Our research group shows remote people and programs as small avatars at exhibitions and on desks. We need an emotion avatar desk robot: a little figure with a head, two arms and a lit face that stands beside a laptop and shows a mood.

1. It shows moods by drawn eyes and by the colour of its face, with colours freely mixed. The lit face is at least 45 mm wide.
2. It matches our on-screen figure: gloss white, a large head bowed forward by 4 to 5 degrees, and a round red control on the chest.
3. One finger can press the control and turn it without end while the robot stands free. The robot must not tip or slide.
4. The arms are posed by hand, at least 90 degrees forward and 90 back from hanging, and stay where they are put.
5. It runs on our stock controller: Arduino Uno outline, 68.6 x 53.3 mm, four 3.2 mm holes, USB type B socket and power jack at one short end. The board stays in view and can be taken out unaltered. Both sockets and the reset button work with the case closed.
6. It is fed by one USB port: 5 V, 500 mA at most.
7. It fits within 100 mm wide, 80 deep and 130 high, leads and plugs aside, and weighs less than 200 g with its USB plugs.
8. With a hand on its base it survives a palm's 100 N on the control, a 20 N knock on the head and a 50 N pull on an arm.
9. It is for indoor use. Dust must stay out of the lit face.
10. We need 20 a year. The aim is 250 euro each for materials and bought parts.
11. The maker is a small prototype workshop. It has 1,000 euro a year for tooling, and one technician who assembles and repairs with hand tools.

## Design

**Where the controller goes**

The controller is the largest thing that I can't reshape, so I place it first. The figure I have in mind has a body 49 mm wide and 44 deep. Beside it, even turned, the board makes 49 + 53.3 = 102 mm of width, against 100 allowed. Behind it, lying flat, it makes 97 mm of depth, against 80. On edge under the figure it brings the height to over 140 mm. So it lies flat underneath, in a clear case 78 x 59 mm that serves as the plinth.

The case has 74 x 55 mm inside, which leaves under 3 mm round the board and no room for corner pillars. I therefore use the board's own four holes. An M2.5 post 11 mm long stands on each, and its stud passes through the board and the case floor. One nut on the stud holds the board and a second holds the tray. A 3 mm acrylic plate lies on the posts, and four screws go up through plate and lid into the body. The walls end 0.3 mm under the lid, so the posts alone set its height. The jack's tabs and the USB socket's lugs stand 1.9 mm under the board, where the nut leaves at most 2 mm, so the floor has a hole under each.

**A control that one finger can press**

To be safe I reckon with a light robot, 155 g without its plugs, or 1.52 N. The rear feet sit at the very edge of the case and touch the desk at least 27 mm behind the centre of mass. The control's axis is 46 mm up. A push then tips the robot at 1.52 x 27 / 46 = 0.9 N. Ballast would help, but the 200 g limit leaves little for it.

That rules out the obvious part, a rotary encoder with a push switch, because such switches usually need several newtons. It would also take the palm's 100 N through its shaft and solder joints. Instead the red cap turns and slides on its own 6 mm stem in a greased sleeve. A magnet in the stem's end faces a sensor chip, which reads turn and press without contact.

The spring has 0.6 mm wire and 11 active coils on a mean diameter of 9.5 mm, which gives 0.12 N/mm. It is squeezed by 3.1 mm at rest and 4.1 mm pressed, so the force goes from 0.37 to 0.49 N. After 1 mm the cap's rim lands on the floor of a cup in the chest. The palm's load then goes into the shell, and the magnet still stands 0.8 mm off the chip.

The same 100 N acts 21.6 mm above the lid and pulls each front screw of the figure with 100 x 21.6 / 21 / 2 = 51 N. At the plate's mid-height the moment is 100 x 25 = 2,500 N mm. If the 55 mm of sheet left beside the rear screws took all of it, the stress would be 2,500 / (55 x 3² / 6) = 30 MPa. Cast acrylic bears about 70.

**Light for a wide face**

The face needs eyes and a free colour. A colour display does both, but each step of a colour fade then sends a whole frame again, 8.4 kB for 132 x 32 dots at 16 bits. With the colour in the backlight, a step is three dimmer values. I choose a monochrome negative LCD with a viewing area of 51 x 15 mm and put the colour in its backlight. Its contrast is only 5:1. That suits me here, because the unlit dots pass a fifth as much light as the lit ones, so the whole window glows and the eyes stand out paler.

LEDs straight behind the glass would need a deep white box to blend. Eight three-colour LEDs shine instead into the top edge of a 3 mm acrylic light guide, 7 mm above the window. Lines scored on the guide's back turn the light forward, and they lie closer together far from the LEDs.

A foam frame between visor and glass keeps dust out. It is squeezed from 2.5 to 1.75 mm, and I estimate its push at 15 N. The display board takes that push into two bosses of its own in the head front. The carrier round the glass is a thin open frame and would twist, so its lips stand 0.4 mm clear of the glass.

**Shells that close over finished leads**

Body and head are each split into a front and a rear shell, closed by four screws. A one-piece body would need separate fixings for neck and arms, whereas a seam through the neck and shoulder axes traps all three.

The neck is a short hollow spool with a square flange in each seam, and the nod of 4.5 degrees is built into it. Four bus wires and five sensor wires fill 8.5 of the bore's 38.5 mm². Their plugs are 9.8 mm wide and more, too big for the 7 mm bore, so the neck has a 2 mm slot down its back. The wires are laid in one by one, with the leads already tested. The body's rear and the case's right wall are notched for the same reason. The outer lead ends in a strip of pins with a key longer than the pins. It enters the gap between the controller's front socket rows, and one place off it lands on a socket.

Each arm turns on an 8.2 mm peg with a collar that keeps it in the body. A greased O-ring of 1.5 mm cord in a 1.2 mm space is squeezed by a fifth and gives the friction. The arm weighs under 3 g and asks for about 0.2 N mm. The pull of 50 N acts 16 mm below the axis and bends the peg's root with 800 N mm. With the direct pull that makes 16 MPa, before the rise at its sharp corner. Tough printing resin bears some 40.

**Twenty a year**

There are nine different shaped plastic pieces. At even 2,000 euro a mould, that is 900 euro for each of a year's twenty robots, so they are printed in resin, and the shells, arms and cap are painted. Acrylic, foam and film are cut by laser, with no tooling. The two small circuit boards and the cap's spring are made to order, and the rest is stock parts and wire.

**Building and opening it**

The face is stacked into the head front from behind, and the display's pins are soldered only once the gasket presses the stack. The cap, its sensor board, the neck and the arms go into the body front. The rear shell closes over them, then the head goes on. With the figure head down, lid and plate are screwed on, then the controller, then the tray. The feet come last, because the socket for the tray's nuts needs their room.

**Check against the brief**

- **Face:** met in width, at 51 mm against 45. I estimate the light along the window's top line at 0.7 to 1.1 of its mean; evenness is to be tested.
- **Look:** met, with a nod of 4.5 degrees against 4 to 5.
- **Control:** not met yet. It turns without end, and a press takes 0.5 N against 0.9 N to tip, but a finger that pushes on hard past the stop can still tip the robot. The feet need a friction coefficient of 0.33 for the press. Plain feet would lift at 0.9 N, so these are of sticky gel. Their hold against a hard push and against sliding is to be tested before release. They grip only a clean, hard table top. If they let go, the base must carry more gel and reach further back, within the 16 mm of depth left. The group must still say whether other tops are to be served.
- **Arms:** the range is met, about 105 degrees forward and 114 back, where the arm meets the head, against 90 each way. Holding a pose is to be tested.
- **Controller:** met. The left wall is open for both sockets, and a rod through a port presses reset. The case is clear, and the board unplugs and unbolts unaltered. To open the case, the front left foot must be peeled off.
- **Supply:** met, 250 mA with white light (50 for the controller, 180 for the LEDs, 20 for the electronics) against 500.
- **Size:** met, about 80 x 64 x 115 mm, within 100 x 80 x 130.
- **Mass:** to be tested. The estimate of 167 g with plugs is a low one, and the pieces' volumes point to nearly 200. Before release they must be summed with paint and wire, and the shells thinned if that reaches 200.
- **Loads:** the cap's rim (100 N on some 100 mm², 1 MPa), the plate (30 MPa of 70) and the neck (about 8 MPa under the knock, of the resin's 40) hold by calculation. The 2 mm case floor isn't shown to: it sees 100 x 42 = 4,200 N mm, shared with its walls, and must be worked out with the posts' studs. The sharp root of the arm's peg, the 1.6 mm lips round the neck's flanges, the split bores of the shoulders and the edges of the plate's holes are to be tested. The peg's root also needs a fillet, which isn't in the model yet.
- **Dust:** the gasket is there; the seal is to be tested. Nothing is proof against water.
- **Cost:** not costed; the parts must be priced against 250 euro before release. Printing, laser-cut sheet, the stock controller and the absence of motors serve it.
- **Tooling and labour:** no moulds are needed, and head, body and case open by screws and nuts. A broken display must be unsoldered. Set-up charges for the boards and the spring have yet to be priced against the 1,000 euro a year.

design.py (build123d, millimetres) builds the pieces and their assembly, and ends with product, the parts list, where each made piece names the folder of its shop programs. Its other words: bodies: what moves as one, the first standing still; joins: how the copies of a body hold; joints: a tree, each at 0 in the pose drawn; holds_by: the pair that keeps a setting, or hand, or load; stops: copies that meet at the end of a range; springs: their two ends; cables: drawn only; order: each copy with the way it comes from, and how far; show: about six seconds of the product at work; in_place: wound, tied or threaded where it sits; yearly: how many are made in a year; spec: the ratings, loads, sizes and flows of such a product; turn: leaves its place by turning. Part 1 of 2:

FILE: design.py
"""Emotion avatar desk robot: a white figure with a lit visor and a red chest control, on the clear case of its controller."""

import functools

from build123d import *


UP = (Align.CENTER, Align.CENTER, Align.MIN)
DOWN = (Align.CENTER, Align.CENTER, Align.MAX)
SIDES = (-1, 1)

# Screws and fits
TAPPER_D, TAPPER_SHORT, TAPPER_LONG, TAPPER_STAND = 2.2, 6.5, 9.5, 13  # thread-forming screws
PILOT_D, PASS_D, BOSS_D = 1.75, 2.4, 5  # their pilot, clearance hole and boss
WELL_D, WELL_BOSS_D, WELL_FLOOR = 5, 7.6, 3  # the wells in the rear shells in which their heads lie
TIP_ROOM = 0.7  # pilot left under a screw's tip
LEAD_IN = 0.3  # chamfer at the mouths of holes and the ends of pegs
PLAY = 0.2  # round printed pieces, each side
SEAM_GAP = 0.25
LIP_LENGTH, LIP_WALL, LIP_ROOT = 2, 1, 2.5  # each rear shell's lip inside its front shell
PCB_T = 1.6

# Controller: an Arduino of the Uno outline; places are from its front left corner
UNO_W, UNO_D, UNO_PITCH = 68.58, 53.34, 2.54
UNO_OUTLINE = [(0, 0), (66.04, 0), (66.04, 2.54), (UNO_W, 5.08), (UNO_W, 37.85), (66.04, 40.39), (66.04, 51.82), (64.52, UNO_D), (0, UNO_D)]
UNO_HOLES, UNO_HOLE_D = [(13.97, 2.54), (66.04, 7.62), (66.04, 35.56), (15.24, 50.8)], 3.2
POWER_ROW, ANALOGUE_ROW, DIGITAL_ROWS = (39.37, 2.54), (57.15, 2.54), [(32.77, 50.8), (54.61, 50.8)]
ROW_H, ROW_HOLE_DEPTH, ROW_PIN = 8.5, 6.5, 0.64
CONTACT_GRIP = 0.04  # by which a sprung contact is tighter than its pin
USB_AT, USB_SIZE = (-6.35, 38.1), (16.3, 12, 10.9)  # USB type B socket
USB_MOUTH, USB_POST, USB_DEPTH, USB_AXIS_Z = (8.45, 7.78), (5.6, 3.2), 8.9, 5.7
JACK_AT, JACK_SIZE, JACK_FRONT, JACK_AXIS_Z = (-1.9, 7.6), (13.2, 9, 10.9), 3.5, 6.3  # barrel jack for a 5.5 x 2.1 plug
JACK_TABS, USB_LUGS = [(13.7, 0), (7.7, 0), (10.7, -4.7)], [(10.3, s * 6) for s in SIDES]  # from each mouth; they stand 1.9 under the board
CANS_AT, CAN_D, CAN_H = [(18.6, 8), (25.6, 8)], 6.3, 5.4
CHIP_AT, CRYSTAL_AT, RESET_AT, ICSP_AT = (47, 16.4), (19, 26.5), (56, 27.9), (64.9, 27.9)
BRIDGE_AT, REGULATOR_AT = (20, 36), (7, 18)

# Case: a tray of cemented sheet under a lid. The figure is screwed through the lid to a plate, which stands on four posts.
FOOT_D, FOOT_H = 10, 3
FEET = [(s * x, y) for x, y in ((23, -16.5), (28, 24.5)) for s in SIDES]  # the rear pair at the very edge, against a press on the cap
CASE_W, CASE_D, CASE_WALL, LID_T, LID_R = 78, 59, 2, 2, 1
POST_THREAD, POST_PITCH, POST_AF, POST_L, POST_STUD, POST_TAP = 2.5, 0.45, 4.5, 11, 8, 6  # M2.5 standoffs in the controller's four holes
POST_NUT_AF, POST_NUT_H, STUD_HOLE_D = 5, 2, 2.9  # on each stud one nut holds the controller and one the tray
TAIL_HOLE_D = 3.5  # in the floor, under the jack's tabs and the USB socket's lugs
POST_SCREW_L, POST_HEAD_D, POST_HEAD_H = 6, 4.5, 0.6  # wafer-head screws
POST_PASS_D, POST_SINK_D, POST_SINK = 2.7, 4.8, 0.8  # their counterbores in the plate, under the lid
PLATE_T, PLATE_PLAY, PLATE_R = 3, 0.2, 1.5  # the plate also locates the lid between the walls
UNO_Z = CASE_WALL + POST_NUT_H
PLATE_Z = UNO_Z + PCB_T + POST_L
LID_Z = PLATE_Z + PLATE_T
RIM_GAP = 0.3  # over the walls, so that the posts alone set the lid's height
WALL_H = LID_Z - RIM_GAP - CASE_WALL
FINGER_H, TAB_L, TAB_PLAY = 2.5, 16, 0.1  # the end walls' fingers in the long walls' upper corners, and their tabs in the floor
NOTCH_W, USB_NOTCH_Z = 13, 5.2  # in the left wall, for the USB socket and for a power plug's grip of 12
PORT_D, PORT_Z, FRONT_PORT_Y, WIRE_PORT_Y = 6, 11, -21, 18  # round ports in the right wall
WIRE_SLOT_W = 3  # from the rim down to the rear port: the finished lead is laid in
RESET_PORT_D, RESET_PORT_Y, RESET_PORT_Z = 4.5, 0.2, 11.7  # a rod through the left wall levers the reset button down
SLOT_W, SLOT_Y, SLOT_END_X, FRONT_SLOT_X, REAR_SLOT_X = 5, 23.5, 31.5, -3, -12.5  # slots in the lid over the socket rows
LID_TOP = FOOT_H + LID_Z + LID_T

# Body; its frame lies on the lid, in the seam
FIGURE_Y = 4  # seam, neck and shoulders, behind the middle of the case
BODY_SIZE, BODY_CROWNS, BODY_EDGE = (49, 44, 35.2), (50, 50, 50, 50, 200, 300), 8
BODY_CENTRE, BODY_WALL = (0, -2.5, 17.4), 1.8
BODY_SCREWS, SHORT_BOSS_L = [(s * x, z) for x, z in ((15.5, 12), (12, 29.5)) for s in SIDES], 9  # x, z; the upper two close the neck and the shoulders
STAND_SCREWS = [(s * 10, y) for y in (-13, 8) for s in SIDES]  # x, y of the screws up through plate and lid, two into each shell
STAND_PASS_D, STAND_PAD_D, STAND_WASHER_D, STAND_WASHER_T = 2.6, 6, 5, 0.3
STAND_GRIP = LID_T + PLATE_T + STAND_WASHER_T
STAND_BOSS_H = TAPPER_STAND - STAND_GRIP + TIP_ROOM
STAND_PEGS, PEG_D, PEG_H = [(0, -11), (0, -2.5)], 2.4, 1.8  # locate the body front on the lid
GROMMET_Y, GROMMET_Z = 14.5, 5  # the lead leaves the lower back by a notch that the lid closes
GROMMET_HOLE, GROMMET_PANEL, GROMMET_BORE, GROMMET_D, GROMMET_FLANGE = 6, 1.5, 4, 9, 1.5

# Arms; their frame lies on the shoulder axis, in the arm's inner face
SHOULDER_X, SHOULDER_Z = 25.1, 26
ARM_SIZE, ARM_CROWNS, ARM_EDGE = (18, 13, 27.5), (75, 75, 200, 200, 60, 60), 3.5
ARM_CENTRE, ARM_SPLAY, ARM_INNER_R = (-2.3, 0, -5.4), 5.5, 0.8
ARM_POSE = (10, 0)
ARM_FORWARD, ARM_BACK = 104.7, 113.6  # until an arm meets the head
JOURNAL_D, JOURNAL_L = 8.2, 9.4
KEEPER_D, KEEPER_AT, KEEPER_L, KEEPER_PLAY = 10, 5, 1.4, 0.15  # the collar that keeps the arm on
RING_BORE, RING_CORD, GROOVE_D, GROOVE_W = 6, 1.5, 6.2, 2  # friction O-ring 6 x 1.5, greased and squeezed by a fifth
SHOULDER_BOSS_D = 13

# Chest control; its frame lies in the rear face of the cap's sleeve, z forward.
# The cap turns and slides on its stem, and a sensor reads both from a magnet, without contact.
CAP_Z, SEAT_Y = 21.6, -13
CAP_D, CAP_FRONT_D, CAP_EDGE, CAP_GAP = 22.8, 22.2, 1.6, 0.5
CAP_REAR, CAP_FRONT = 4.5, 23
CAP_WALL, CAP_HUB_L, PUSH = 1.6, 2, 1
CUP_Z, CUP_FLOOR, CUP_WALL = CAP_REAR - PUSH, 2.5, 1.6  # the cup in the chest, on whose floor the cap's rim stops
STEM_D, STEM_END, STEM_PLAY, SLEEVE_D, SLEEVE_L = 6, -5.5, 0.15, 8.4, 17  # greased
CLIP_GROOVE_D, CLIP_D, CLIP_T, CLIP_PLAY = 5, 11, 0.7, 0.05  # E-clip DIN 6799
SPRING_WIRE, SPRING_D, SPRING_COILS, SPRING_FREE = 0.6, 10.1, 11, 21  # 0.4 N at rest and 0.5 N on the stop
SPRING_FITTED = CAP_FRONT - CAP_WALL - CUP_Z
MAGNET_D, MAGNET_T, MAGNET_PLAY = 4, 3, 0.05  # 36 mT at the sensor at rest and 80 mT pressed
SENSOR_H, SENSOR_GAP = 1.75, 1.8  # the chip on the control board, and its air gap at rest
CONTROL_Z = STEM_END - SENSOR_GAP - SENSOR_H
CONTROL_W, CONTROL_TOP, CONTROL_BOTTOM, CONTROL_SOCKET_Y = 25, 5, -10.5, -7  # control board
CONTROL_SCREWS, CONTROL_PEGS = ([(s * 9, y) for s in SIDES] for y in (1, -3.5))
CONTROL_PEG_D, CONTROL_PEG_HOLE = 1.8, 2

# Neck
NECK_D, NECK_BORE, FLANGE_W, FLANGE_T, FLANGE_R = 12, 7, 16, 2, 2
NECK_SLOT_W, FLANGE_KEY = 2, 4  # the leads are laid in through a slot in its back; the lower flange's front corners are clipped, so that it fits one way
COLLAR_W, COLLAR_LIP = 19.4, 1.6
NECK_BEND_Z, NECK_BEND_R, NOD = 35.45, 7, 4.5  # over the lid; the head nods forward
LOWER_FLANGE_Z, UPPER_FLANGE_Z = 31, 2.4  # in the body's and in the head's frame

# Head; its frame lies in its underside, in the seam
HEAD_SIZE, HEAD_CROWNS, HEAD_EDGE = (64.5, 59, 53.5), (380, 380, 280, 900, 380, 380), 6.5
HEAD_CENTRE, HEAD_WALL = (0, -4, 26.75), 1.5
NECK_AHEAD = 3.5  # the neck's axis before the head's seam
HEAD_SCREWS = [(s * 22, z) for z in (5.5, 46.5) for s in SIDES]  # x, z
VISOR_W, VISOR_H, VISOR_R, VISOR_Z, VISOR_Y, VISOR_FLARE = 51, 15, 0.6, 19.7, -31.4, 0.3

# Display stack; its frame lies in the middle of the visor's front, z rearward
PANE_W, PANE_H, PANE_T, PANE_SEAT_H = 54.4, 18.4, 1, 0.9
GASKET_T, GASKET_SQUEEZED = 2.5, 1.75
LCD_W, LCD_BOTTOM, LCD_TOP, LCD_LEDGE, LCD_T = 55, -10.3, 20.7, 15.2, 2
LCD_PINS, LCD_PIN_PITCH, LCD_PIN_Y, LCD_PIN_HOLE = 10, 2.54, 20.2, 0.8
FILM_T, GUIDE_T = 0.125, 3
LEDS, LED_PITCH, MIXING_L = 8, 6.4, 7  # three-chip LEDs, whose fans overlap twice before they reach the window
LED_BAY_W, LED_BAY_Y = 50, VISOR_H / 2 + MIXING_L  # the notch of the light guide, in which the LEDs shine into its edge
GUIDE_LINES, GUIDE_LINE_W, GUIDE_LINE_DEPTH = [7, 4.6, 2.4, 0.4, -1.4, -3, -4.4, -5.7, -6.9], 0.15, 0.3  # closer far from the LEDs
LCD_Z = PANE_T + GASKET_SQUEEZED
GUIDE_Z = LCD_Z + LCD_T + FILM_T
BOARD_Z = GUIDE_Z + GUIDE_T + FILM_T
STACK_PLAY, CARRIER_WALL, CARRIER_LIP, CARRIER_BEVEL = 0.2, 1, 0.8, 1.2
LIP_Z = LCD_Z - 2 * STACK_PLAY  # the carrier's lips stand clear of the glass: only the gasket presses the stack on the board
CARRIER_W, CARRIER_H = LCD_W + 2 * (STACK_PLAY + CARRIER_WALL), LCD_TOP - LCD_BOTTOM + 2 * (STACK_PLAY + CARRIER_WALL)
STACK_MID = (LCD_TOP + LCD_BOTTOM) / 2
EAR_X, EAR_REACH, EAR_D, EAR_T, EAR_BOSS_D = 14.5, 19.2, 5.4, 1.7, 4.6
CARRIER_SCREWS = [(s * EAR_X, STACK_MID - s * EAR_REACH) for s in SIDES]
BOARD_SCREWS = [(s * EAR_X, STACK_MID + s * EAR_REACH) for s in SIDES]
FACE_BOSSES = [(CARRIER_SCREWS, BOARD_Z - EAR_T, EAR_T), (BOARD_SCREWS, BOARD_Z, PCB_T)]  # in the head front: places, height, and the ear that each pair holds
BUS_SOCKET_AT, CONTROL_SOCKET_AT = (-18, 18), (18, 18)

# Harnesses: JST PH connectors and a keyed strip of bent pins
PH_PITCH, PH_HOLE, PH_H, PH_FRONT, PH_BACK, PH_PLUG_OUT, PH_FLOOR = 2, 0.75, 6, 1.7, 2.8, 1.9, 1.1
PH_PIN, BUS_WAYS, CONTROL_WAYS = 0.5, 4, 5
STRIP_PLACES, STRIP_KEY, STRIP_WIRES = 7, 4, (0, 1, 5, 6)  # 5 V, ground, A0, A1; the key stands in the gap between the socket rows
STRIP_X = (POWER_ROW[0] + ANALOGUE_ROW[0]) / 2 - (STRIP_KEY - STRIP_PLACES // 2) * UNO_PITCH
STRIP_BACK, STRIP_PIN_L, STRIP_AXIS_Z = 1.5, 6, 0.4
COVER_WALL, COVER_PLAY, KEY_W, KEY_L = 0.8, 0.1, 2.1, 7  # the key is longer than the pins, and so meets a wrong place first
STRIP_REACH = STRIP_BACK + UNO_PITCH + STRIP_PIN_L
BUS_WIRE_D, CONTROL_WIRE_D, BUNDLE_D = 1.2, 1, 3
TIE_W, TIE_T, TIE_HEAD = 2.5, 1, (5, 4.7, 3.6)

# USB lead
USB_SHELL, USB_SHELL_L = (8, 7.26), 11.8  # USB type B plug
USB_GRIP, USB_RELIEF_D, USB_RELIEF_L, USB_CABLE_D = (20, 13, 11.5), 8.5, 8, 4
HOST_PLUG_AT, HOST_GRIP, HOST_RELIEF_L, HOST_SHELL = (-22, 62), (19, 16, 8), 9, (12, 12, 4.5)  # USB type A plug


def on_uno(place):
    """A place on the controller, in the case's frame."""
    return place[0] - UNO_W / 2, place[1] - UNO_D / 2


def ways(count, pitch=PH_PITCH):
    return [(k - (count - 1) / 2) * pitch for k in range(count)]


def facing_back(y):
    """A plane across a shell at y, with x to the right and z as its y; its normal points forward."""
    return Plane.XZ.offset(-y)


# ---------------------------------------------------------------- skins


@functools.cache
def pillow(size, crowns, edge, centre, inset=0.0):
    """A box whose faces (+x, -x, +y, -y, +z, -z) are crowned at these radii and whose edges are rounded; inset gives a surface parallel to it, inside."""
    with BuildPart() as skin:
        with Locations(centre):
            Box(*size)
        for k, crown in enumerate(crowns):
            out = Vector(*(-SIDES[k % 2] * (k // 2 == axis) for axis in range(3)))
            with Locations(Plane(Vector(centre) + out * (size[k // 2] / 2 - crown), x_dir=-out, z_dir=(out.Y, out.Z, out.X))):
                Sphere(crown - edge, mode=Mode.INTERSECT)
        offset(amount=edge - inset, kind=Kind.ARC)
    return skin.part


def head_skin(inset=0.0):
    return pillow(HEAD_SIZE, HEAD_CROWNS, HEAD_EDGE, HEAD_CENTRE, inset)


def body_skin(inset=0.0):
    return pillow(BODY_SIZE, BODY_CROWNS, BODY_EDGE, BODY_CENTRE, inset)


def at_seam(skin):
    return Sketch(skin.intersect(Face.make_rect(200, 200, Plane.XZ)).faces())


def front_shell(skin, wall):
    with BuildPart() as shell:
        add(skin())
        add(skin(wall), mode=Mode.SUBTRACT)
        split(bisect_by=Plane.XZ, keep=Keep.TOP)
    return shell.part


def rear_shell(skin, wall):
    """The shell behind the seam, with the shadow gap and the lip that enters the front shell."""
    with BuildPart() as shell:
        add(skin())
        add(skin(wall), mode=Mode.SUBTRACT)
        split(bisect_by=facing_back(SEAM_GAP), keep=Keep.BOTTOM)
        with BuildPart() as lip:
            extrude(at_seam(skin(wall + PLAY)), LIP_LENGTH, dir=(0, -1, 0))
            chamfer(lip.faces().sort_by(Axis.Y)[0].edges(), LEAD_IN)
            extrude(at_seam(skin(wall / 2)), LIP_ROOT, dir=(0, 1, 0))
            extrude(at_seam(skin(wall + PLAY + LIP_WALL)), 2 * LIP_ROOT, dir=(0, 1, 0), both=True, mode=Mode.SUBTRACT)
    return shell.part


def pilot(depth):
    """The cutter of a pilot hole with its lead-in, from z = 0 down."""
    with BuildPart() as hole:
        Cylinder(PILOT_D / 2, depth, align=DOWN)
        Cone(PILOT_D / 2, PILOT_D / 2 + LEAD_IN, LEAD_IN, align=DOWN)
    return hole.part


def screw_well():
    """The cutter of a screw's well in a rear shell, whose seam is z = 0 and whose back is toward -z."""
    with BuildPart() as well:
        Cylinder(PASS_D / 2, WELL_FLOOR, align=DOWN)
        with Locations((0, 0, -WELL_FLOOR)):
            Cylinder(WELL_D / 2, HEAD_SIZE[1], align=DOWN)
    return well.part


def flange_outline(keyed, play=0.0):
    """A flange of the neck, or with play its pocket."""
    with BuildSketch() as outline:
        Rectangle(FLANGE_W + 2 * play, FLANGE_W + 2 * play)
        if keyed:
            chamfer(outline.vertices().group_by(Axis.Y)[0], FLANGE_KEY)
        fillet(outline.vertices(), FLANGE_R / 2 if play else FLANGE_R)
    return outline.sketch


def neck_room(floor_z, y, keyed=False):
    """What a neck's tube and flange take out of a pair of shells."""
    with BuildPart() as room:
        extrude(Pos(0, y, floor_z) * flange_outline(keyed, PLAY), FLANGE_T + PLAY)
        with Locations((0, y, floor_z)):
            Cylinder(NECK_D / 2 + PLAY, NECK_D)
    return room.part


def behind(x, y, z):
    """A place with its z axis rearward."""
    return Plane((x, y, z), x_dir=(-1, 0, 0), z_dir=(0, 1, 0)).location


IN_HEAD = behind(0, VISOR_Y, VISOR_Z)  # the display stack in the head
IN_BODY = Plane((0, SEAT_Y, CAP_Z), x_dir=(1, 0, 0), z_dir=(0, -1, 0)).location  # the chest control in the body
PILOT_LONG = TAPPER_LONG - WELL_FLOOR + TIP_ROOM


# ---------------------------------------------------------------- head


def head_collar():
    """The block round the neck's upper flange."""
    with BuildPart() as collar:
        with BuildSketch(Plane((0, -NECK_AHEAD, 0))):
            RectangleRounded(COLLAR_W, COLLAR_W, FLANGE_R)
        extrude(amount=UPPER_FLANGE_Z + FLANGE_T + COLLAR_LIP)
    return collar.part


def make_head_front():
    with BuildPart() as shell:
        add(front_shell(head_skin, HEAD_WALL))
        with BuildPart():  # what stands inside
            add(head_collar())
            split(bisect_by=Plane.XZ, keep=Keep.TOP)
            with BuildSketch(Plane.XZ):  # bosses, each on a web to the floor or the roof
                for x, z in HEAD_SCREWS:
                    with Locations((x, z)):
                        Circle(BOSS_D / 2)
                        Rectangle(BOSS_D - 2, 2 * BOSS_D, align=(Align.CENTER, Align.MAX if z < VISOR_Z else Align.MIN))
            extrude(amount=HEAD_SIZE[1])
            with BuildSketch(Plane(IN_HEAD).offset(PANE_SEAT_H)):  # seat of the visor
                RectangleRounded(PANE_W + 3, PANE_H + 3, 2)
            extrude(amount=-2 * HEAD_WALL)
            for places, height, _ in FACE_BOSSES:  # the board has bosses of its own, so the gasket's push goes past the carrier
                with BuildSketch(Plane(IN_HEAD).offset(height)):
                    with Locations(*places):
                        Circle(EAR_BOSS_D / 2)
                extrude(amount=-2 * BOARD_Z)
            add(head_skin(HEAD_WALL / 2), mode=Mode.INTERSECT)
        with BuildSketch(Plane(IN_HEAD)):
            RectangleRounded(PANE_W + 2 * PLAY, PANE_H + 2 * PLAY, 1)
        extrude(amount=BOARD_Z, mode=Mode.SUBTRACT)
        for z, flare in ((0, 0), (-1.5 * HEAD_WALL, 2 * VISOR_FLARE)):  # the window opens outward
            with BuildSketch(Plane(IN_HEAD).offset(z)):
                RectangleRounded(VISOR_W + flare, VISOR_H + flare, VISOR_R + flare / 2)
        loft(mode=Mode.SUBTRACT)
        add(neck_room(UPPER_FLANGE_Z - PLAY, -NECK_AHEAD), mode=Mode.SUBTRACT)
        with Locations((0, -NECK_AHEAD / 2, UPPER_FLANGE_Z)):  # the neck slides in from the seam
            Box(NECK_D + 2 * PLAY, NECK_AHEAD, NECK_D, mode=Mode.SUBTRACT)
        with Locations(*[behind(x, 0, z) for x, z in HEAD_SCREWS]):
            add(pilot(PILOT_LONG), mode=Mode.SUBTRACT)
        for places, height, ear in FACE_BOSSES:
            with Locations(*[IN_HEAD * Pos(x, y, height) for x, y in places]):
                add(pilot(TAPPER_SHORT - ear + TIP_ROOM), mode=Mode.SUBTRACT)
    return shell.part


def make_head_rear():
    with BuildPart() as shell:
        add(rear_shell(head_skin, HEAD_WALL))
        with BuildSketch(Plane.XZ):  # the lip leaves room for the front's bosses and collar
            with Locations(*HEAD_SCREWS):
                Rectangle(BOSS_D + 1, 3 * BOSS_D)
            Rectangle(COLLAR_W + 1, COLLAR_W)
        extrude(amount=LIP_LENGTH, mode=Mode.SUBTRACT)
        with BuildPart():
            add(head_collar())
            split(bisect_by=Plane.XZ, keep=Keep.BOTTOM)
            with BuildSketch(Plane.XZ):
                for x, z in HEAD_SCREWS:
                    with Locations((x, z)):
                        Circle(WELL_BOSS_D / 2)
                        Rectangle(WELL_BOSS_D, 2 * BOSS_D, align=(Align.CENTER, Align.MAX if z < VISOR_Z else Align.MIN))
            extrude(amount=-HEAD_SIZE[1])
            add(head_skin(0.6 * HEAD_WALL), mode=Mode.INTERSECT)
        add(neck_room(UPPER_FLANGE_Z - PLAY, -NECK_AHEAD), mode=Mode.SUBTRACT)
        with Locations(Plane.XZ):
            with Locations(*HEAD_SCREWS):
                add(screw_well(), mode=Mode.SUBTRACT)
    return shell.part


def make_visor():
    with BuildPart() as pane:
        with BuildSketch():
            RectangleRounded(PANE_W, PANE_H, 1)
        extrude(amount=PANE_T)
    return pane.part


def make_gasket():
    """At its free thickness; the display squeezes it by 30 percent."""
    with BuildPart() as gasket:
        with BuildSketch():
            RectangleRounded(PANE_W, PANE_H, 1)
            RectangleRounded(VISOR_W, VISOR_H, VISOR_R, mode=Mode.SUBTRACT)
        extrude(amount=GASKET_T)
    return gasket.part


def make_display():
    """Chip-on-glass LCD, ledge upward. The eyes are pixels that it lights."""
    with BuildPart() as lcd:
        with Locations((0, STACK_MID, LCD_T)):
            Box(LCD_W, LCD_TOP - LCD_BOTTOM, LCD_T / 2, align=DOWN)
        with Locations((0, (LCD_LEDGE + LCD_BOTTOM) / 2)):
            Box(LCD_W, LCD_LEDGE - LCD_BOTTOM, LCD_T / 2, align=UP)
        with Locations((0, LCD_LEDGE + 1.5, LCD_T / 2)):  # its controller
            Box(9, 1.2, 0.4, align=DOWN)
        with Locations(*[(x, LCD_PIN_Y, LCD_T / 2) for x in ways(LCD_PINS, LCD_PIN_PITCH)]):
            Box(1.4, 1, 0.4, align=DOWN)
            Box(0.5, 0.3, BOARD_Z + PCB_T - LCD_Z, align=UP)
    return lcd.part


def backlight_outline():
    with BuildSketch() as outline:
        with Locations((0, STACK_MID)):
            Rectangle(LCD_W, LCD_TOP - LCD_BOTTOM)
        with Locations((0, LED_BAY_Y)):
            Rectangle(LED_BAY_W, LCD_TOP, align=(Align.CENTER, Align.MIN), mode=Mode.SUBTRACT)
        fillet(outline.vertices(), 0.5)
    return outline.sketch


def make_diffuser():
    with BuildPart() as film:
        extrude(backlight_outline(), FILM_T)
    return film.part


def make_light_guide():
    with BuildPart() as guide:
        extrude(backlight_outline(), GUIDE_T)
        with Locations(*[(0, y, GUIDE_T) for y in GUIDE_LINES]):  # scored lines on its back turn the light forward
            Box(VISOR_W, GUIDE_LINE_W, GUIDE_LINE_DEPTH, align=DOWN, mode=Mode.SUBTRACT)
    return guide.part


def make_reflector():
    with BuildPart() as film:
        extrude(backlight_outline(), FILM_T)
    return film.part


def ears(places, d):
    """Round-ended tabs from the carrier's outline to its screws."""
    with BuildSketch() as tabs:
        for x, y in places:
            with Locations((x, y)):
                Circle(d / 2)
                Rectangle(d, EAR_REACH - CARRIER_H / 2 + CARRIER_WALL / 2, align=(Align.CENTER, Align.MIN if y < 0 else Align.MAX))
    return tabs.sketch


def make_display_carrier():
    with BuildPart() as carrier:
        with BuildSketch(Plane.XY.offset(LIP_Z - CARRIER_LIP)):
            with Locations((0, STACK_MID)):
                RectangleRounded(CARRIER_W, CARRIER_H, 1.5)
        extrude(amount=BOARD_Z - LIP_Z + CARRIER_LIP)
        chamfer(carrier.edges().group_by(Axis.Z)[0], CARRIER_BEVEL)
        extrude(Pos(Z=BOARD_Z) * ears(CARRIER_SCREWS, EAR_D), -EAR_T)
        with Locations((0, STACK_MID, LIP_Z)):
            Box(LCD_W + 2 * STACK_PLAY, LCD_TOP - LCD_BOTTOM + 2 * STACK_PLAY, BOARD_Z, align=UP, mode=Mode.SUBTRACT)
        chamfer(carrier.faces().sort_by(Axis.Z)[-1].inner_wires()[0].edges(), LEAD_IN)
        with Locations((0, 0, LIP_Z)):  # the gasket reaches the glass between two lips, which mask its edges
            Box(CARRIER_W, PANE_H + 2 * PLAY, CARRIER_LIP, align=DOWN, mode=Mode.SUBTRACT)
        with Locations(*CARRIER_SCREWS):
            Cylinder(PASS_D / 2, BOARD_Z, align=UP, mode=Mode.SUBTRACT)
    return carrier.part


def display_board_outline():
    with BuildSketch() as outline:
        with Locations((0, STACK_MID)):
            RectangleRounded(CARRIER_W, CARRIER_H, 1.5)
        add(ears(BOARD_SCREWS, EAR_D))
        fillet([v for v in outline.vertices() if abs(abs(v.Y - STACK_MID) - CARRIER_H / 2) < 0.01 and abs(v.X) < EAR_X + EAR_D], 1)
    return outline.sketch


def make_display_board():
    with BuildPart() as board:
        with BuildSketch():
            add(display_board_outline())
            with Locations(*BOARD_SCREWS):
                Circle(PASS_D / 2, mode=Mode.SUBTRACT)
            with Locations(*[(x, LCD_PIN_Y) for x in ways(LCD_PINS, LCD_PIN_PITCH)]):
                Circle(LCD_PIN_HOLE / 2, mode=Mode.SUBTRACT)
            for (x, y), count in ((BUS_SOCKET_AT, BUS_WAYS), (CONTROL_SOCKET_AT, CONTROL_WAYS)):
                with Locations(*[(x + along, y) for along in ways(count)]):
                    Circle(PH_HOLE / 2, mode=Mode.SUBTRACT)
        extrude(amount=PCB_T)
    return board.part


# ---------------------------------------------------------------- neck, body and arms

NECK_TURN = Pos(0, -NECK_BEND_R) * Rot(NOD, 0, 0) * Pos(0, NECK_BEND_R)


def make_neck():
    lower = LOWER_FLANGE_Z - NECK_BEND_Z
    with BuildPart() as neck:
        with BuildSketch(mode=Mode.PRIVATE) as tube:
            Circle(NECK_D / 2)
            Circle(NECK_BORE / 2, mode=Mode.SUBTRACT)
        extrude(tube.sketch, lower - COLLAR_LIP)
        revolve(tube.sketch.faces(), Axis((0, -NECK_BEND_R, 0), (1, 0, 0)), NOD)
        extrude(NECK_TURN * tube.sketch, UPPER_FLANGE_Z + FLANGE_T + COLLAR_LIP)
        ends = neck.edges().filter_by(GeomType.CIRCLE).filter_by(lambda e: abs(e.arc_center.Z) > UPPER_FLANGE_Z and e.radius < NECK_D / 2)
        fillet([e for e in ends if abs(e.radius - NECK_BORE / 2) < 0.01], 1)  # the wires bend over these edges
        for place, keyed in ((Pos(Z=lower), True), (NECK_TURN * Pos(Z=UPPER_FLANGE_Z), False)):
            with BuildPart(mode=Mode.PRIVATE) as flange:
                extrude(flange_outline(keyed), FLANGE_T)
                chamfer(flange.edges().filter_by(Plane.XY), LEAD_IN)
                Cylinder(NECK_BORE / 2 + 1.5, FLANGE_T, align=UP, mode=Mode.SUBTRACT)
            add(place * flange.part)
        Box(NECK_SLOT_W, FLANGE_W, 2 * FLANGE_W, align=(Align.CENTER, Align.MIN, Align.CENTER), mode=Mode.SUBTRACT)
    return neck.part


def shoulder(side):
    return Plane((side * SHOULDER_X, 0, SHOULDER_Z), x_dir=(0, side, 0), z_dir=(side, 0, 0)).location


def body_seam_blocks():
    """The neck's collar and both shoulder bosses, which the seam halves."""
    with BuildPart() as blocks:
        with BuildSketch(Plane.XY.offset(LOWER_FLANGE_Z - COLLAR_LIP)):
            RectangleRounded(COLLAR_W, COLLAR_W, FLANGE_R)
        extrude(amount=NECK_D)
        with Locations(*map(shoulder, SIDES)):
            Cylinder(SHOULDER_BOSS_D / 2, JOURNAL_L, align=DOWN)
    return blocks.part


def shoulder_room():
    """The bore in which the journal runs and the O-ring rubs, and the groove for the arm's collar."""
    with BuildPart() as room:
        Cylinder(JOURNAL_D / 2 + PLAY, JOURNAL_L + PLAY, align=DOWN)
        with Locations((0, 0, KEEPER_PLAY - KEEPER_AT)):
            Cylinder(KEEPER_D / 2 + PLAY, KEEPER_L + 2 * KEEPER_PLAY, align=DOWN)
    return room.part


def body_bosses(places, d):
    """Screw bosses across the seam, each on a web to the floor or the roof."""
    with BuildSketch() as bosses:
        for x, z in places:
            with Locations((x, z)):
                Circle(d / 2)
                Rectangle(BOSS_D / 2, 2 * BOSS_D, align=(Align.CENTER, Align.MAX if z < CAP_Z else Align.MIN))
    return Plane.XZ * bosses.sketch


def stand_peg():
    with BuildPart() as peg:
        with Locations((0, 0, -PEG_H)):
            Cylinder(PEG_D / 2, PEG_H + BODY_WALL / 2, align=UP)
        chamfer(peg.edges().group_by(Axis.Z)[0], LEAD_IN)
    return peg.part


def stand_bosses(places):
    """A boss for each stand screw, on a pad that fills the crown out to the lid."""
    with BuildPart() as bosses:
        with Locations(*places):
            Cylinder(STAND_PAD_D / 2, BODY_WALL / 2, align=UP)
            Cylinder(BOSS_D / 2, STAND_BOSS_H, align=UP)
    return bosses.part


def control_mount():
    """The cap's sleeve, and the control board's two bosses with their pegs."""
    with BuildPart() as mount:
        Cylinder(SLEEVE_D / 2, SLEEVE_L, align=UP)
        chamfer(mount.edges().group_by(Axis.Z)[-1], LEAD_IN)
        with BuildSketch(Plane.XY.offset(CONTROL_Z)):
            for screw, peg in zip(CONTROL_SCREWS, CONTROL_PEGS):
                SlotCenterPoint((Vector(screw) + Vector(peg)) / 2, screw, BOSS_D)
        extrude(amount=CUP_Z - CONTROL_Z)
        with Locations(*[(x, y, CONTROL_Z) for x, y in CONTROL_PEGS]):
            Cylinder(CONTROL_PEG_D / 2, PCB_T, align=DOWN)
        chamfer(mount.edges().group_by(Axis.Z)[0], LEAD_IN)
        with Locations(*[Pos(x, y, CONTROL_Z) * Rot(180, 0, 0) for x, y in CONTROL_SCREWS]):
            add(pilot(TAPPER_SHORT - PCB_T + TIP_ROOM), mode=Mode.SUBTRACT)
    return mount.part


def make_body_front():
    cup_r, bore_r = CAP_D / 2 + CAP_GAP, STEM_D / 2 + STEM_PLAY
    with BuildPart() as shell:
        add(front_shell(body_skin, BODY_WALL))
        split(bisect_by=Plane.XY, keep=Keep.TOP)  # the flat that stands on the lid
        with BuildPart():
            add(body_seam_blocks())
            split(bisect_by=Plane.XZ, keep=Keep.TOP)
            extrude(body_bosses(BODY_SCREWS[:2], BOSS_D), BODY_SIZE[1], dir=(0, -1, 0))
            extrude(body_bosses(BODY_SCREWS[2:], BOSS_D), SHORT_BOSS_L, dir=(0, -1, 0))
            with Locations(IN_BODY * Pos(Z=CUP_Z - CUP_FLOOR)):
                Cylinder(cup_r + CUP_WALL, CAP_FRONT, align=UP)
            add(body_skin(BODY_WALL / 2), mode=Mode.INTERSECT)
        with Locations(*STAND_PEGS):
            add(stand_peg())
        add(stand_bosses(STAND_SCREWS[:2]))
        with Locations(IN_BODY * Pos(Z=CUP_Z)):
            Cylinder(cup_r, CAP_FRONT, align=UP, mode=Mode.SUBTRACT)
        add(IN_BODY * control_mount())
        with Locations(IN_BODY * Pos(Z=SLEEVE_L)):
            CounterSinkHole(bore_r, bore_r + LEAD_IN, SLEEVE_L, counter_sink_angle=90)
        add(neck_room(LOWER_FLANGE_Z, 0, keyed=True), mode=Mode.SUBTRACT)
        with Locations(*map(shoulder, SIDES)):
            add(shoulder_room(), mode=Mode.SUBTRACT)
        with Locations(*[behind(x, 0, z) for x, z in BODY_SCREWS]):
            add(pilot(PILOT_LONG), mode=Mode.SUBTRACT)
        with Locations(*[Pos(x, y) * Rot(180, 0, 0) for x, y in STAND_SCREWS[:2]]):
            add(pilot(STAND_BOSS_H), mode=Mode.SUBTRACT)
    return shell.part


def doorway(width, y):
    """An arch round the grommet's axis, open downward."""
    with BuildSketch(facing_back(y)) as arch:
        with Locations((0, GROMMET_Z)):
            Circle(width / 2)
            Rectangle(width, 2 * GROMMET_Z, align=(Align.CENTER, Align.MAX))
    return arch.sketch


def make_body_rear():
    inside = GROMMET_Y - GROMMET_PANEL
    with BuildPart() as shell:
        add(rear_shell(body_skin, BODY_WALL))
        split(bisect_by=Plane.XY, keep=Keep.TOP)
        with BuildSketch(Plane.XZ):  # the lip leaves room for the front's bosses, and ends under the shoulders
            with Locations(*BODY_SCREWS[:2]):
                Rectangle(BOSS_D + 1, 4 * BOSS_D)
            with Locations((0, SHOULDER_Z - SHOULDER_BOSS_D / 2 - 0.5)):
                Rectangle(BODY_SIZE[0], BODY_SIZE[2], align=(Align.CENTER, Align.MIN))
        extrude(amount=LIP_LENGTH, mode=Mode.SUBTRACT)
        with BuildPart():
            add(body_seam_blocks())
            split(bisect_by=Plane.XZ, keep=Keep.BOTTOM)
            extrude(body_bosses(BODY_SCREWS, WELL_BOSS_D), BODY_SIZE[1], dir=(0, 1, 0))
            extrude(doorway(GROMMET_D + 2 * BODY_WALL, inside), BODY_SIZE[1], dir=(0, 1, 0))
            add(body_skin(0.6 * BODY_WALL), mode=Mode.INTERSECT)
        add(stand_bosses(STAND_SCREWS[2:]))
        # The floor is open from the seam to the grommet's panel, so the shell closes over the finished lead
        extrude(doorway(GROMMET_D + 1, inside), inside + LIP_LENGTH, dir=(0, -1, 0), mode=Mode.SUBTRACT)
        extrude(doorway(GROMMET_HOLE, inside), GROMMET_PANEL, dir=(0, 1, 0), mode=Mode.SUBTRACT)
        extrude(doorway(GROMMET_D + 1, GROMMET_Y), GROMMET_D, dir=(0, 1, 0), mode=Mode.SUBTRACT)
        add(neck_room(LOWER_FLANGE_Z, 0, keyed=True), mode=Mode.SUBTRACT)
        with Locations(*map(shoulder, SIDES)):
            add(shoulder_room(), mode=Mode.SUBTRACT)
        with Locations(Plane.XZ):
            with Locations(*BODY_SCREWS):
                add(screw_well(), mode=Mode.SUBTRACT)
        with Locations(*[Pos(x, y) * Rot(180, 0, 0) for x, y in STAND_SCREWS[2:]]):
            add(pilot(STAND_BOSS_H), mode=Mode.SUBTRACT)
    return shell.part


RING_X = -(KEEPER_AT + KEEPER_L + GROOVE_W / 2)


def make_arm():
    """The right arm; turned round, it is the left."""
    keeper, groove, land = -KEEPER_AT, RING_X + GROOVE_W / 2, RING_X - GROOVE_W / 2
    with BuildPart() as arm:
        with Locations(Pos(ARM_CENTRE) * Rot(0, -ARM_SPLAY, 0)):
            add(pillow(ARM_SIZE, ARM_CROWNS, ARM_EDGE, (0, 0, 0)))
        split(bisect_by=Plane.YZ, keep=Keep.TOP)
        fillet(arm.faces().filter_by(GeomType.PLANE).edges(), ARM_INNER_R)
        with BuildSketch():  # journal, collar and groove
            with BuildLine():
                Polyline(
                    (0, 0), (0, JOURNAL_D / 2), (keeper, JOURNAL_D / 2), (keeper, KEEPER_D / 2 - LEAD_IN), (keeper - LEAD_IN, KEEPER_D / 2),
                    (groove + LEAD_IN, KEEPER_D / 2), (groove, KEEPER_D / 2 - LEAD_IN), (groove, GROOVE_D / 2), (land, GROOVE_D / 2), (land, JOURNAL_D / 2),
                    (LEAD_IN - JOURNAL_L, JOURNAL_D / 2), (-JOURNAL_L, JOURNAL_D / 2 - LEAD_IN), (-JOURNAL_L, 0), close=True)
            make_face()
        revolve(axis=Axis.X)
    return arm.part


def make_shoulder_ring():
    with BuildPart() as ring:
        Torus((RING_BORE + RING_CORD) / 2, RING_CORD / 2)
    return ring.part


# ---------------------------------------------------------------- chest control


def make_red_cap():
    floor = CAP_FRONT - CAP_WALL
    with BuildPart() as cap:
        with Locations((0, 0, CAP_REAR)):
            Cone(CAP_D / 2, CAP_FRONT_D / 2, CAP_FRONT - CAP_REAR, align=UP)
        fillet(cap.edges().group_by(Axis.Z)[-1], CAP_EDGE)
        chamfer(cap.edges().group_by(Axis.Z)[0], LEAD_IN)
        with Locations((0, 0, floor)):  # cored out round the stem, whose root centres the spring
            Cylinder(CAP_FRONT_D / 2 - CAP_WALL, CAP_FRONT, align=DOWN, mode=Mode.SUBTRACT)
            Cone(STEM_D / 2, SLEEVE_D / 2, CAP_HUB_L, align=DOWN)
            Cylinder(STEM_D / 2, floor - STEM_END, align=DOWN)
        chamfer(cap.edges().group_by(Axis.Z)[0], LEAD_IN)
        with BuildSketch(Plane.XY.offset(-CLIP_T)):  # the clip's groove
            Circle(STEM_D)
            Circle(CLIP_GROOVE_D / 2, mode=Mode.SUBTRACT)
        extrude(amount=CLIP_T + CLIP_PLAY, mode=Mode.SUBTRACT)
        with Locations((0, 0, STEM_END)):  # the magnet's pocket
            Cylinder(MAGNET_D / 2 + MAGNET_PLAY, MAGNET_T, align=UP, mode=Mode.SUBTRACT)
    return cap.part


def make_cap_spring():
    with BuildPart() as spring:
        with BuildSketch():
            Circle(SPRING_D / 2)
            Circle(SPRING_D / 2 - SPRING_WIRE, mode=Mode.SUBTRACT)
        extrude(amount=SPRING_FITTED)
    return spring.part


def make_cap_clip():
    with BuildPart() as clip:
        with BuildSketch():
            Circle(CLIP_D / 2)
            Circle(CLIP_GROOVE_D / 2, mode=Mode.SUBTRACT)
            Rectangle(CLIP_D, 0.82 * CLIP_GROOVE_D, align=(Align.MIN, Align.CENTER), mode=Mode.SUBTRACT)
        extrude(amount=CLIP_T)
    return clip.part


def make_cap_magnet():
    with BuildPart() as magnet:
        Cylinder(MAGNET_D / 2, MAGNET_T, align=UP)
        chamfer(magnet.edges().filter_by(GeomType.CIRCLE), 0.15)
    return magnet.part


def control_board_outline():
    with BuildSketch() as outline:
        with Locations((0, (CONTROL_TOP + CONTROL_BOTTOM) / 2)):
            RectangleRounded(CONTROL_W, CONTROL_TOP - CONTROL_BOTTOM, 1.5)
    return outline.sketch


def make_control_board():
    with BuildPart() as board:
        with BuildSketch():
            add(control_board_outline())
            with Locations(*CONTROL_SCREWS):
                Circle(PASS_D / 2, mode=Mode.SUBTRACT)
            with Locations(*CONTROL_PEGS):
                Circle(CONTROL_PEG_HOLE / 2, mode=Mode.SUBTRACT)
            with Locations(*[(x, CONTROL_SOCKET_Y) for x in ways(CONTROL_WAYS)]):
                Circle(PH_HOLE / 2, mode=Mode.SUBTRACT)
        extrude(amount=PCB_T)
    return board.part


# ---------------------------------------------------------------- case

POSTS = [on_uno(hole) for hole in UNO_HOLES]
TAIL_HOLES = [on_uno((x + along, y + across)) for (x, y), tails in ((JACK_AT, JACK_TABS), (USB_AT, USB_LUGS)) for along, across in tails]
INSIDE_X, INSIDE_Y = CASE_W / 2 - CASE_WALL, CASE_D / 2 - CASE_WALL
LID_SLOTS = [(FRONT_SLOT_X, -SLOT_Y), (REAR_SLOT_X, SLOT_Y)]
STAND_HOLES, PEG_HOLES = ([(x, y + FIGURE_Y) for x, y in places] for places in (STAND_SCREWS, STAND_PEGS))
RISING, HANGING = (Align.CENTER, Align.MIN), (Align.CENTER, Align.MAX)


def make_case_floor():
    with BuildPart() as floor:
        with BuildSketch():
            Rectangle(CASE_W, CASE_D)
            with Locations(*[(s * CASE_W / 2, 0) for s in SIDES]):  # for the end walls' tabs
                Rectangle(2 * CASE_WALL, TAB_L + 2 * TAB_PLAY, mode=Mode.SUBTRACT)
            with Locations(*POSTS):
                Circle(STUD_HOLE_D / 2, mode=Mode.SUBTRACT)
            with Locations(*TAIL_HOLES):
                Circle(TAIL_HOLE_D / 2, mode=Mode.SUBTRACT)
        extrude(amount=CASE_WALL)
    return floor.part


def make_long_wall():
    """The front and the rear wall. Each wall is drawn flat, with y = 0 at the floor's underside."""
    with BuildPart() as wall:
        with BuildSketch():
            with Locations((0, CASE_WALL)):
                Rectangle(CASE_W, WALL_H, align=RISING)
            with Locations(*[(s * CASE_W / 2, CASE_WALL + WALL_H) for s in SIDES]):
                Rectangle(2 * CASE_WALL, 2 * FINGER_H, mode=Mode.SUBTRACT)
        extrude(amount=CASE_WALL)
    return wall.part


def end_wall_outline():
    """Its x is the case's y."""
    with BuildSketch() as outline:
        Rectangle(TAB_L, CASE_WALL, align=RISING)
        with Locations((0, CASE_WALL + WALL_H)):
            Rectangle(2 * INSIDE_Y, WALL_H, align=HANGING)
            Rectangle(CASE_D, FINGER_H, align=HANGING)
    return outline.sketch


def make_left_wall():
    with BuildPart() as wall:
        with BuildSketch():
            add(end_wall_outline())
            with Locations((on_uno(USB_AT)[1], USB_NOTCH_Z)):
                RectangleRounded(NOTCH_W, LID_Z, 0.5, align=RISING, mode=Mode.SUBTRACT)
            with Locations((on_uno(JACK_AT)[1], UNO_Z + PCB_T + JACK_AXIS_Z)):
                Circle(NOTCH_W / 2, mode=Mode.SUBTRACT)
                Rectangle(NOTCH_W, WALL_H, align=RISING, mode=Mode.SUBTRACT)
            with Locations((RESET_PORT_Y, RESET_PORT_Z)):
                Circle(RESET_PORT_D / 2, mode=Mode.SUBTRACT)
        extrude(amount=CASE_WALL)
    return wall.part


def make_right_wall():
    with BuildPart() as wall:
        with BuildSketch():
            add(end_wall_outline())
            with Locations((FRONT_PORT_Y, PORT_Z), (WIRE_PORT_Y, PORT_Z)):
                Circle(PORT_D / 2, mode=Mode.SUBTRACT)
            with Locations((WIRE_PORT_Y, PORT_Z)):
                Rectangle(WIRE_SLOT_W, WALL_H, align=RISING, mode=Mode.SUBTRACT)
        extrude(amount=CASE_WALL)
    return wall.part


def make_case_lid():
    with BuildPart() as lid:
        with BuildSketch():
            RectangleRounded(CASE_W, CASE_D, LID_R)
            for x, y in LID_SLOTS:
                with Locations(((x + SLOT_END_X) / 2, y)):
                    RectangleRounded(SLOT_END_X - x, SLOT_W, 1.6, mode=Mode.SUBTRACT)
            with Locations(*STAND_HOLES):
                Circle(STAND_PASS_D / 2, mode=Mode.SUBTRACT)
            with Locations(*PEG_HOLES):
                Circle(PEG_D / 2 + PLAY, mode=Mode.SUBTRACT)
        extrude(amount=LID_T)
    return lid.part


def lid_plate_blank():
    """The plate before its counterbores."""
    (usb_x, usb_y), (jack_x, jack_y), (strip_x, row_y) = on_uno(USB_AT), on_uno(JACK_AT), on_uno((STRIP_X, POWER_ROW[1]))
    last_socket = on_uno(ANALOGUE_ROW)[0] + ways(6, UNO_PITCH)[-1]
    bays = [  # from one corner to the other
        ((-CASE_W, usb_y - NOTCH_W / 2), (usb_x + USB_SIZE[0] + 1, usb_y + NOTCH_W / 2)),
        ((-CASE_W, -CASE_D), (jack_x + JACK_FRONT + 1, jack_y + NOTCH_W / 2)),
        ((REAR_SLOT_X, SLOT_Y - SLOT_W / 2), (SLOT_END_X, CASE_D)),
        ((FRONT_SLOT_X, -CASE_D), (last_socket + PLATE_R, row_y + PLATE_R)),
        ((FRONT_SLOT_X, -CASE_D), (strip_x + (STRIP_PLACES + 2) * UNO_PITCH / 2, row_y + STRIP_BACK + UNO_PITCH + 1)),
    ]
    with BuildPart() as plate:
        with BuildSketch() as outline:
            Rectangle(2 * (INSIDE_X - PLATE_PLAY), 2 * (INSIDE_Y - PLATE_PLAY))
            for (x0, y0), (x1, y1) in bays:
                with Locations((x0, y0)):
                    Rectangle(x1 - x0, y1 - y0, align=Align.MIN, mode=Mode.SUBTRACT)
            fillet(outline.vertices(), PLATE_R)
            with Locations(*STAND_HOLES):
                Circle(STAND_PASS_D / 2, mode=Mode.SUBTRACT)
            with Locations(*POSTS):
                Circle(POST_PASS_D / 2, mode=Mode.SUBTRACT)
        extrude(amount=PLATE_T)
    return plate.part


def make_lid_plate():
    with BuildPart() as plate:
        add(lid_plate_blank())
        with Locations(*[(x, y, PLATE_T) for x, y in POSTS]):
            Cylinder(POST_SINK_D / 2, POST_SINK, align=DOWN, mode=Mode.SUBTRACT)
    return plate.part


def make_foot():
    with BuildPart() as foot:
        Cone(FOOT_D / 2 - 0.5, FOOT_D / 2, FOOT_H, align=DOWN)
        fillet(foot.edges().group_by(Axis.Z)[0], 0.7)
    return foot.part


def hexagon_bar(across_flats, length):
    """With turned ends, which cut its corners."""
    with BuildPart() as bar:
        Cylinder(0.59 * across_flats, length, align=UP)
        chamfer(bar.edges().filter_by(GeomType.CIRCLE), 0.08 * across_flats)
        with BuildSketch():
            RegularPolygon(across_flats / 2, 6, major_radius=False)
        extrude(amount=length, mode=Mode.INTERSECT)
    return bar.part


def make_post():
    with BuildPart() as post:
        add(hexagon_bar(POST_AF, POST_L))
        with Locations((0, 0, POST_L)):
            Cylinder(POST_THREAD / 2, POST_TAP, align=DOWN, mode=Mode.SUBTRACT)
        Cylinder(POST_THREAD / 2, POST_STUD, align=DOWN)
        chamfer(post.edges().group_by(Axis.Z)[0], 0.6 * POST_PITCH)
    return post.part


def make_post_nut():
    with BuildPart() as nut:
        add(hexagon_bar(POST_NUT_AF, POST_NUT_H))
        Cylinder(POST_THREAD / 2, POST_NUT_H, align=UP, mode=Mode.SUBTRACT)
    return nut.part


def make_stand_washer():
    with BuildPart() as washer:
        with BuildSketch():
            Circle(STAND_WASHER_D / 2)
            Circle(TAPPER_D / 2, mode=Mode.SUBTRACT)
        extrude(amount=STAND_WASHER_T)
    return washer.part


# ---------------------------------------------------------------- the controller, as sold


def make_controller_board():
    with BuildPart() as board:
        with BuildSketch():
            Polygon(*UNO_OUTLINE, align=None)
            with Locations(*UNO_HOLES):
                Circle(UNO_HOLE_D / 2, mode=Mode.SUBTRACT)
        extrude(amount=-PCB_T)
    return board.part


def usb_b_section(size):
    with BuildSketch(Plane.YZ) as section:
        Rectangle(*size)
        chamfer(section.vertices().group_by(Axis.Y)[-1], 1.4)
    return section.sketch

def make_usb_socket():
    with BuildPart() as socket:
        Box(*USB_SIZE, align=(Align.MIN, Align.CENTER, Align.MIN))
        fillet(socket.edges().filter_by(Axis.X).group_by(Axis.Z)[-1], 0.6)
        extrude(Pos(Z=USB_AXIS_Z) * usb_b_section(USB_MOUTH), USB_DEPTH, dir=(1, 0, 0), mode=Mode.SUBTRACT)
        with Locations((USB_DEPTH, 0, USB_AXIS_Z)):  # the post whose sprung contacts grip the plug
            Box(USB_DEPTH - 0.5, *(size + CONTACT_GRIP for size in USB_POST), align=(Align.MAX, Align.CENTER, Align.CENTER))
    return socket.part


def make_power_jack():
    length, width, height = JACK_SIZE
    with BuildPart() as jack:
        Box(JACK_FRONT, width, height, align=(Align.MIN, Align.CENTER, Align.MIN))
        Box(length, width, JACK_AXIS_Z, align=(Align.MIN, Align.CENTER, Align.MIN))
        with Locations(Plane.YZ * Pos(0, JACK_AXIS_Z)):
            Cylinder(4, length, align=UP)
            Cylinder(3.15, 9.5, align=UP, mode=Mode.SUBTRACT)
            with Locations((0, 0, 1.5)):
                Cylinder(1, 8, align=UP)
    return jack.part


def make_capacitor():
    with BuildPart() as can:
        Cylinder(CAN_D / 2, CAN_H, align=UP)
        fillet(can.edges().group_by(Axis.Z)[-1], 0.4)
        with BuildSketch() as base:
            Rectangle(CAN_D + 0.3, CAN_D + 0.3)
            chamfer(base.vertices().group_by(Axis.Y)[0], 1)
        extrude(amount=0.6)
    return can.part


def socket_row(count):
    with BuildPart() as row:
        Box(count * UNO_PITCH, UNO_PITCH - 0.1, ROW_H, align=UP)
        with Locations(*[(x, 0, ROW_H) for x in ways(count, UNO_PITCH)]):
            Box(ROW_PIN - CONTACT_GRIP, ROW_PIN - CONTACT_GRIP, ROW_HOLE_DEPTH, align=DOWN, mode=Mode.SUBTRACT)
    return row.part


def make_short_socket_row():
    return socket_row(6)


def make_long_socket_row():
    return socket_row(8)


def make_microcontroller():
    """A 28-pin chip in its socket."""
    with BuildPart() as chip:
        Box(14 * UNO_PITCH, 10, 3.5, align=UP)
        Box(13.6 * UNO_PITCH, 6.6, 7.3, align=UP)
        with GridLocations(UNO_PITCH, 7.2, 14, 2):
            Box(1.2, 0.8, 5.8, align=UP)
    return chip.part


def make_crystal():
    with BuildPart() as can:
        with BuildSketch():
            SlotOverall(11, 4.6)
        extrude(amount=3.6)
        fillet(can.edges().group_by(Axis.Z)[-1], 0.5)
    return can.part


def make_reset_button():
    with BuildPart() as button:
        Box(6, 6, 3.4, align=UP)
        Cylinder(1.7, 4.8, align=UP)
    return button.part


def make_programming_header():
    with BuildPart() as header:
        Box(2 * UNO_PITCH, 3 * UNO_PITCH, UNO_PITCH, align=UP)
        with GridLocations(UNO_PITCH, UNO_PITCH, 2, 3):
            Box(ROW_PIN, ROW_PIN, ROW_H, align=UP)
    return header.part


def make_bridge_chip():
    with BuildPart() as chip:
        Box(5.3, 10.2, 1.9, align=UP)
        with GridLocations(6.4, 0.65, 2, 14):
            Box(1.4, 0.3, 0.9, align=UP)
    return chip.part


def make_regulator():
    with BuildPart() as chip:
        Box(3.5, 6.5, 1.7, align=UP)
        with Locations((-2.5, 0)):
            Box(2, 3, 0.4, align=UP)
        with Locations(*[(2.5, y) for y in ways(3, 2.3)]):
            Box(2, 0.7, 0.4, align=UP)
    return chip.part


# ---------------------------------------------------------------- plugs, leads and screws, as sold


def ph_plug_section(count, play=0.0):
    """The plug's outline, with the rib that keys it."""
    with BuildSketch() as section:
        with Locations((0, (PH_FRONT - PH_BACK) / 2)):
            Rectangle(count * PH_PITCH + 0.8 + play, PH_FRONT + PH_BACK - 1.1 + play)
        with Locations((0, PH_FRONT - 0.6)):
            Rectangle((count - 2) * PH_PITCH + play, 1.2 + play)
    return section.sketch


def ph_socket(count):
    with BuildPart() as socket:
        with Locations((0, (PH_FRONT - PH_BACK) / 2)):
            Box(count * PH_PITCH + 1.9, PH_FRONT + PH_BACK, PH_H, align=UP)
        extrude(Pos(Z=PH_FLOOR) * ph_plug_section(count, 0.1), PH_H, mode=Mode.SUBTRACT)
        with Locations(*[(x, 0, -PCB_T - 1.4) for x in ways(count)]):
            Box(PH_PIN, PH_PIN, PCB_T + PH_H, align=UP)
    return socket.part


def ph_plug(count):
    with BuildPart() as plug:
        extrude(Pos(Z=PH_FLOOR) * ph_plug_section(count), PH_H + PH_PLUG_OUT - PH_FLOOR)
        with Locations((0, (PH_FRONT - PH_BACK) / 2, PH_H + PH_PLUG_OUT)):  # finger flange
            Box(count * PH_PITCH + 1.8, PH_FRONT + PH_BACK, 0.9, align=DOWN)
        with Locations(*[(x, 0) for x in ways(count)]):
            Box(PH_PIN - CONTACT_GRIP, PH_PIN - CONTACT_GRIP, PH_H - 1, align=UP, mode=Mode.SUBTRACT)
    return plug.part


def make_bus_socket():
    return ph_socket(BUS_WAYS)


def make_bus_plug():
    return ph_plug(BUS_WAYS)


def make_control_socket():
    return ph_socket(CONTROL_WAYS)


def make_control_plug():
    return ph_plug(CONTROL_WAYS)


def make_pin_strip():
    """An angled header across the gap between the front socket rows, its three unused pins pulled."""
    places = [ways(STRIP_PLACES, UNO_PITCH)[k] for k in STRIP_WIRES]
    with BuildPart() as strip:
        with Locations((0, STRIP_BACK, STRIP_AXIS_Z)):
            Box(STRIP_PLACES * UNO_PITCH, UNO_PITCH, UNO_PITCH, align=(Align.CENTER, Align.MIN, Align.CENTER))
        with Locations(*[(x, 0, STRIP_AXIS_Z) for x in places]):
            Box(ROW_PIN, ROW_PIN, STRIP_AXIS_Z + STRIP_PIN_L, align=DOWN)
            with Locations((0, -ROW_PIN / 2)):
                Box(ROW_PIN, STRIP_BACK + ROW_PIN, ROW_PIN, align=(Align.CENTER, Align.MIN, Align.CENTER))
        with Locations(*[Plane((x, STRIP_REACH, STRIP_AXIS_Z), z_dir=(0, 1, 0)) for x in places]):
            Cylinder(0.9, STRIP_PIN_L, align=DOWN)  # sleeved solder joints
    return strip.part


def make_strip_cover():
    """Cemented over the strip's bare bends. Its key enters the gap between the socket rows, and lands on a socket at any other place."""
    places, back, top = ways(STRIP_PLACES, UNO_PITCH), STRIP_BACK + UNO_PITCH, STRIP_AXIS_Z + UNO_PITCH / 2
    width, channel, from_rear = STRIP_PLACES * UNO_PITCH + 2 * COVER_PLAY, ROW_PIN + 2 * PLAY, (Align.CENTER, Align.MAX, Align.MIN)
    with BuildPart() as cover:
        with Locations((places[STRIP_KEY], 0)):
            Box(KEY_W, UNO_PITCH, KEY_L, align=DOWN)
        chamfer(cover.edges().group_by(Axis.Z)[0], LEAD_IN)
        with Locations((0, back)):
            Box(width + 2 * COVER_WALL, back + UNO_PITCH / 2, top + COVER_WALL, align=from_rear)
            Box(width, UNO_PITCH + COVER_PLAY, top, align=from_rear, mode=Mode.SUBTRACT)
        with Locations(*[(places[k], back) for k in STRIP_WIRES]):
            Box(channel, back + channel / 2, STRIP_AXIS_Z + channel / 2, align=from_rear, mode=Mode.SUBTRACT)
    return cover.part


def make_grommet():
    with BuildPart() as grommet:
        with Locations((0, 0, GROMMET_FLANGE / 2), (0, 0, -GROMMET_PANEL - GROMMET_FLANGE / 2)):
            Cylinder(GROMMET_D / 2, GROMMET_FLANGE)
        fillet(grommet.edges().filter_by(GeomType.CIRCLE), 0.4 * GROMMET_FLANGE)
        Cylinder(GROMMET_HOLE / 2, GROMMET_PANEL, align=DOWN)
        Cylinder(GROMMET_BORE / 2, GROMMET_D, mode=Mode.SUBTRACT)
    return grommet.part


def make_cable_tie():
    """Closed round the bundle, its tail cut flush."""
    r = BUNDLE_D / 2
    with BuildPart() as tie:
        with Locations((-r - TIE_T / 2, 0, -r)):
            Box(*TIE_HEAD, align=DOWN)
        with BuildSketch(Plane.XZ):
            Circle(r + TIE_T)
            Rectangle(r + TIE_T, r + TIE_T, align=Align.MAX)
            Circle(r, mode=Mode.SUBTRACT)
            Rectangle(r, r, align=Align.MAX, mode=Mode.SUBTRACT)
        extrude(amount=TIE_W / 2, both=True)
    return tie.part


def make_usb_plug_shell():
    with BuildPart() as shell:
        extrude(usb_b_section(USB_SHELL), USB_SHELL_L, dir=(1, 0, 0))
        with Locations((USB_SHELL_L, 0)):
            Box(USB_DEPTH, *USB_POST, align=(Align.MAX, Align.CENTER, Align.CENTER), mode=Mode.SUBTRACT)
    return shell.part


def make_usb_plug_grip():
    length, width, height = USB_GRIP
    with BuildPart() as grip:
        for x, less in ((0, 0), (-0.75 * length, 0), (-length, 3)):
            with BuildSketch(Plane.YZ.offset(x)):
                RectangleRounded(width - less, height - less, 2)
        loft(ruled=True)
        with Locations(Plane.YZ.offset(-length)):  # ribbed strain relief
            Cylinder(USB_CABLE_D / 2 + 0.8, USB_RELIEF_L, align=DOWN)
            for k in range(3):
                with Locations((0, 0, -(k + 1) * USB_RELIEF_L / 3)):
                    Cylinder(USB_RELIEF_D / 2 - 0.35 * k, USB_RELIEF_L / 5, align=UP)
    return grip.part
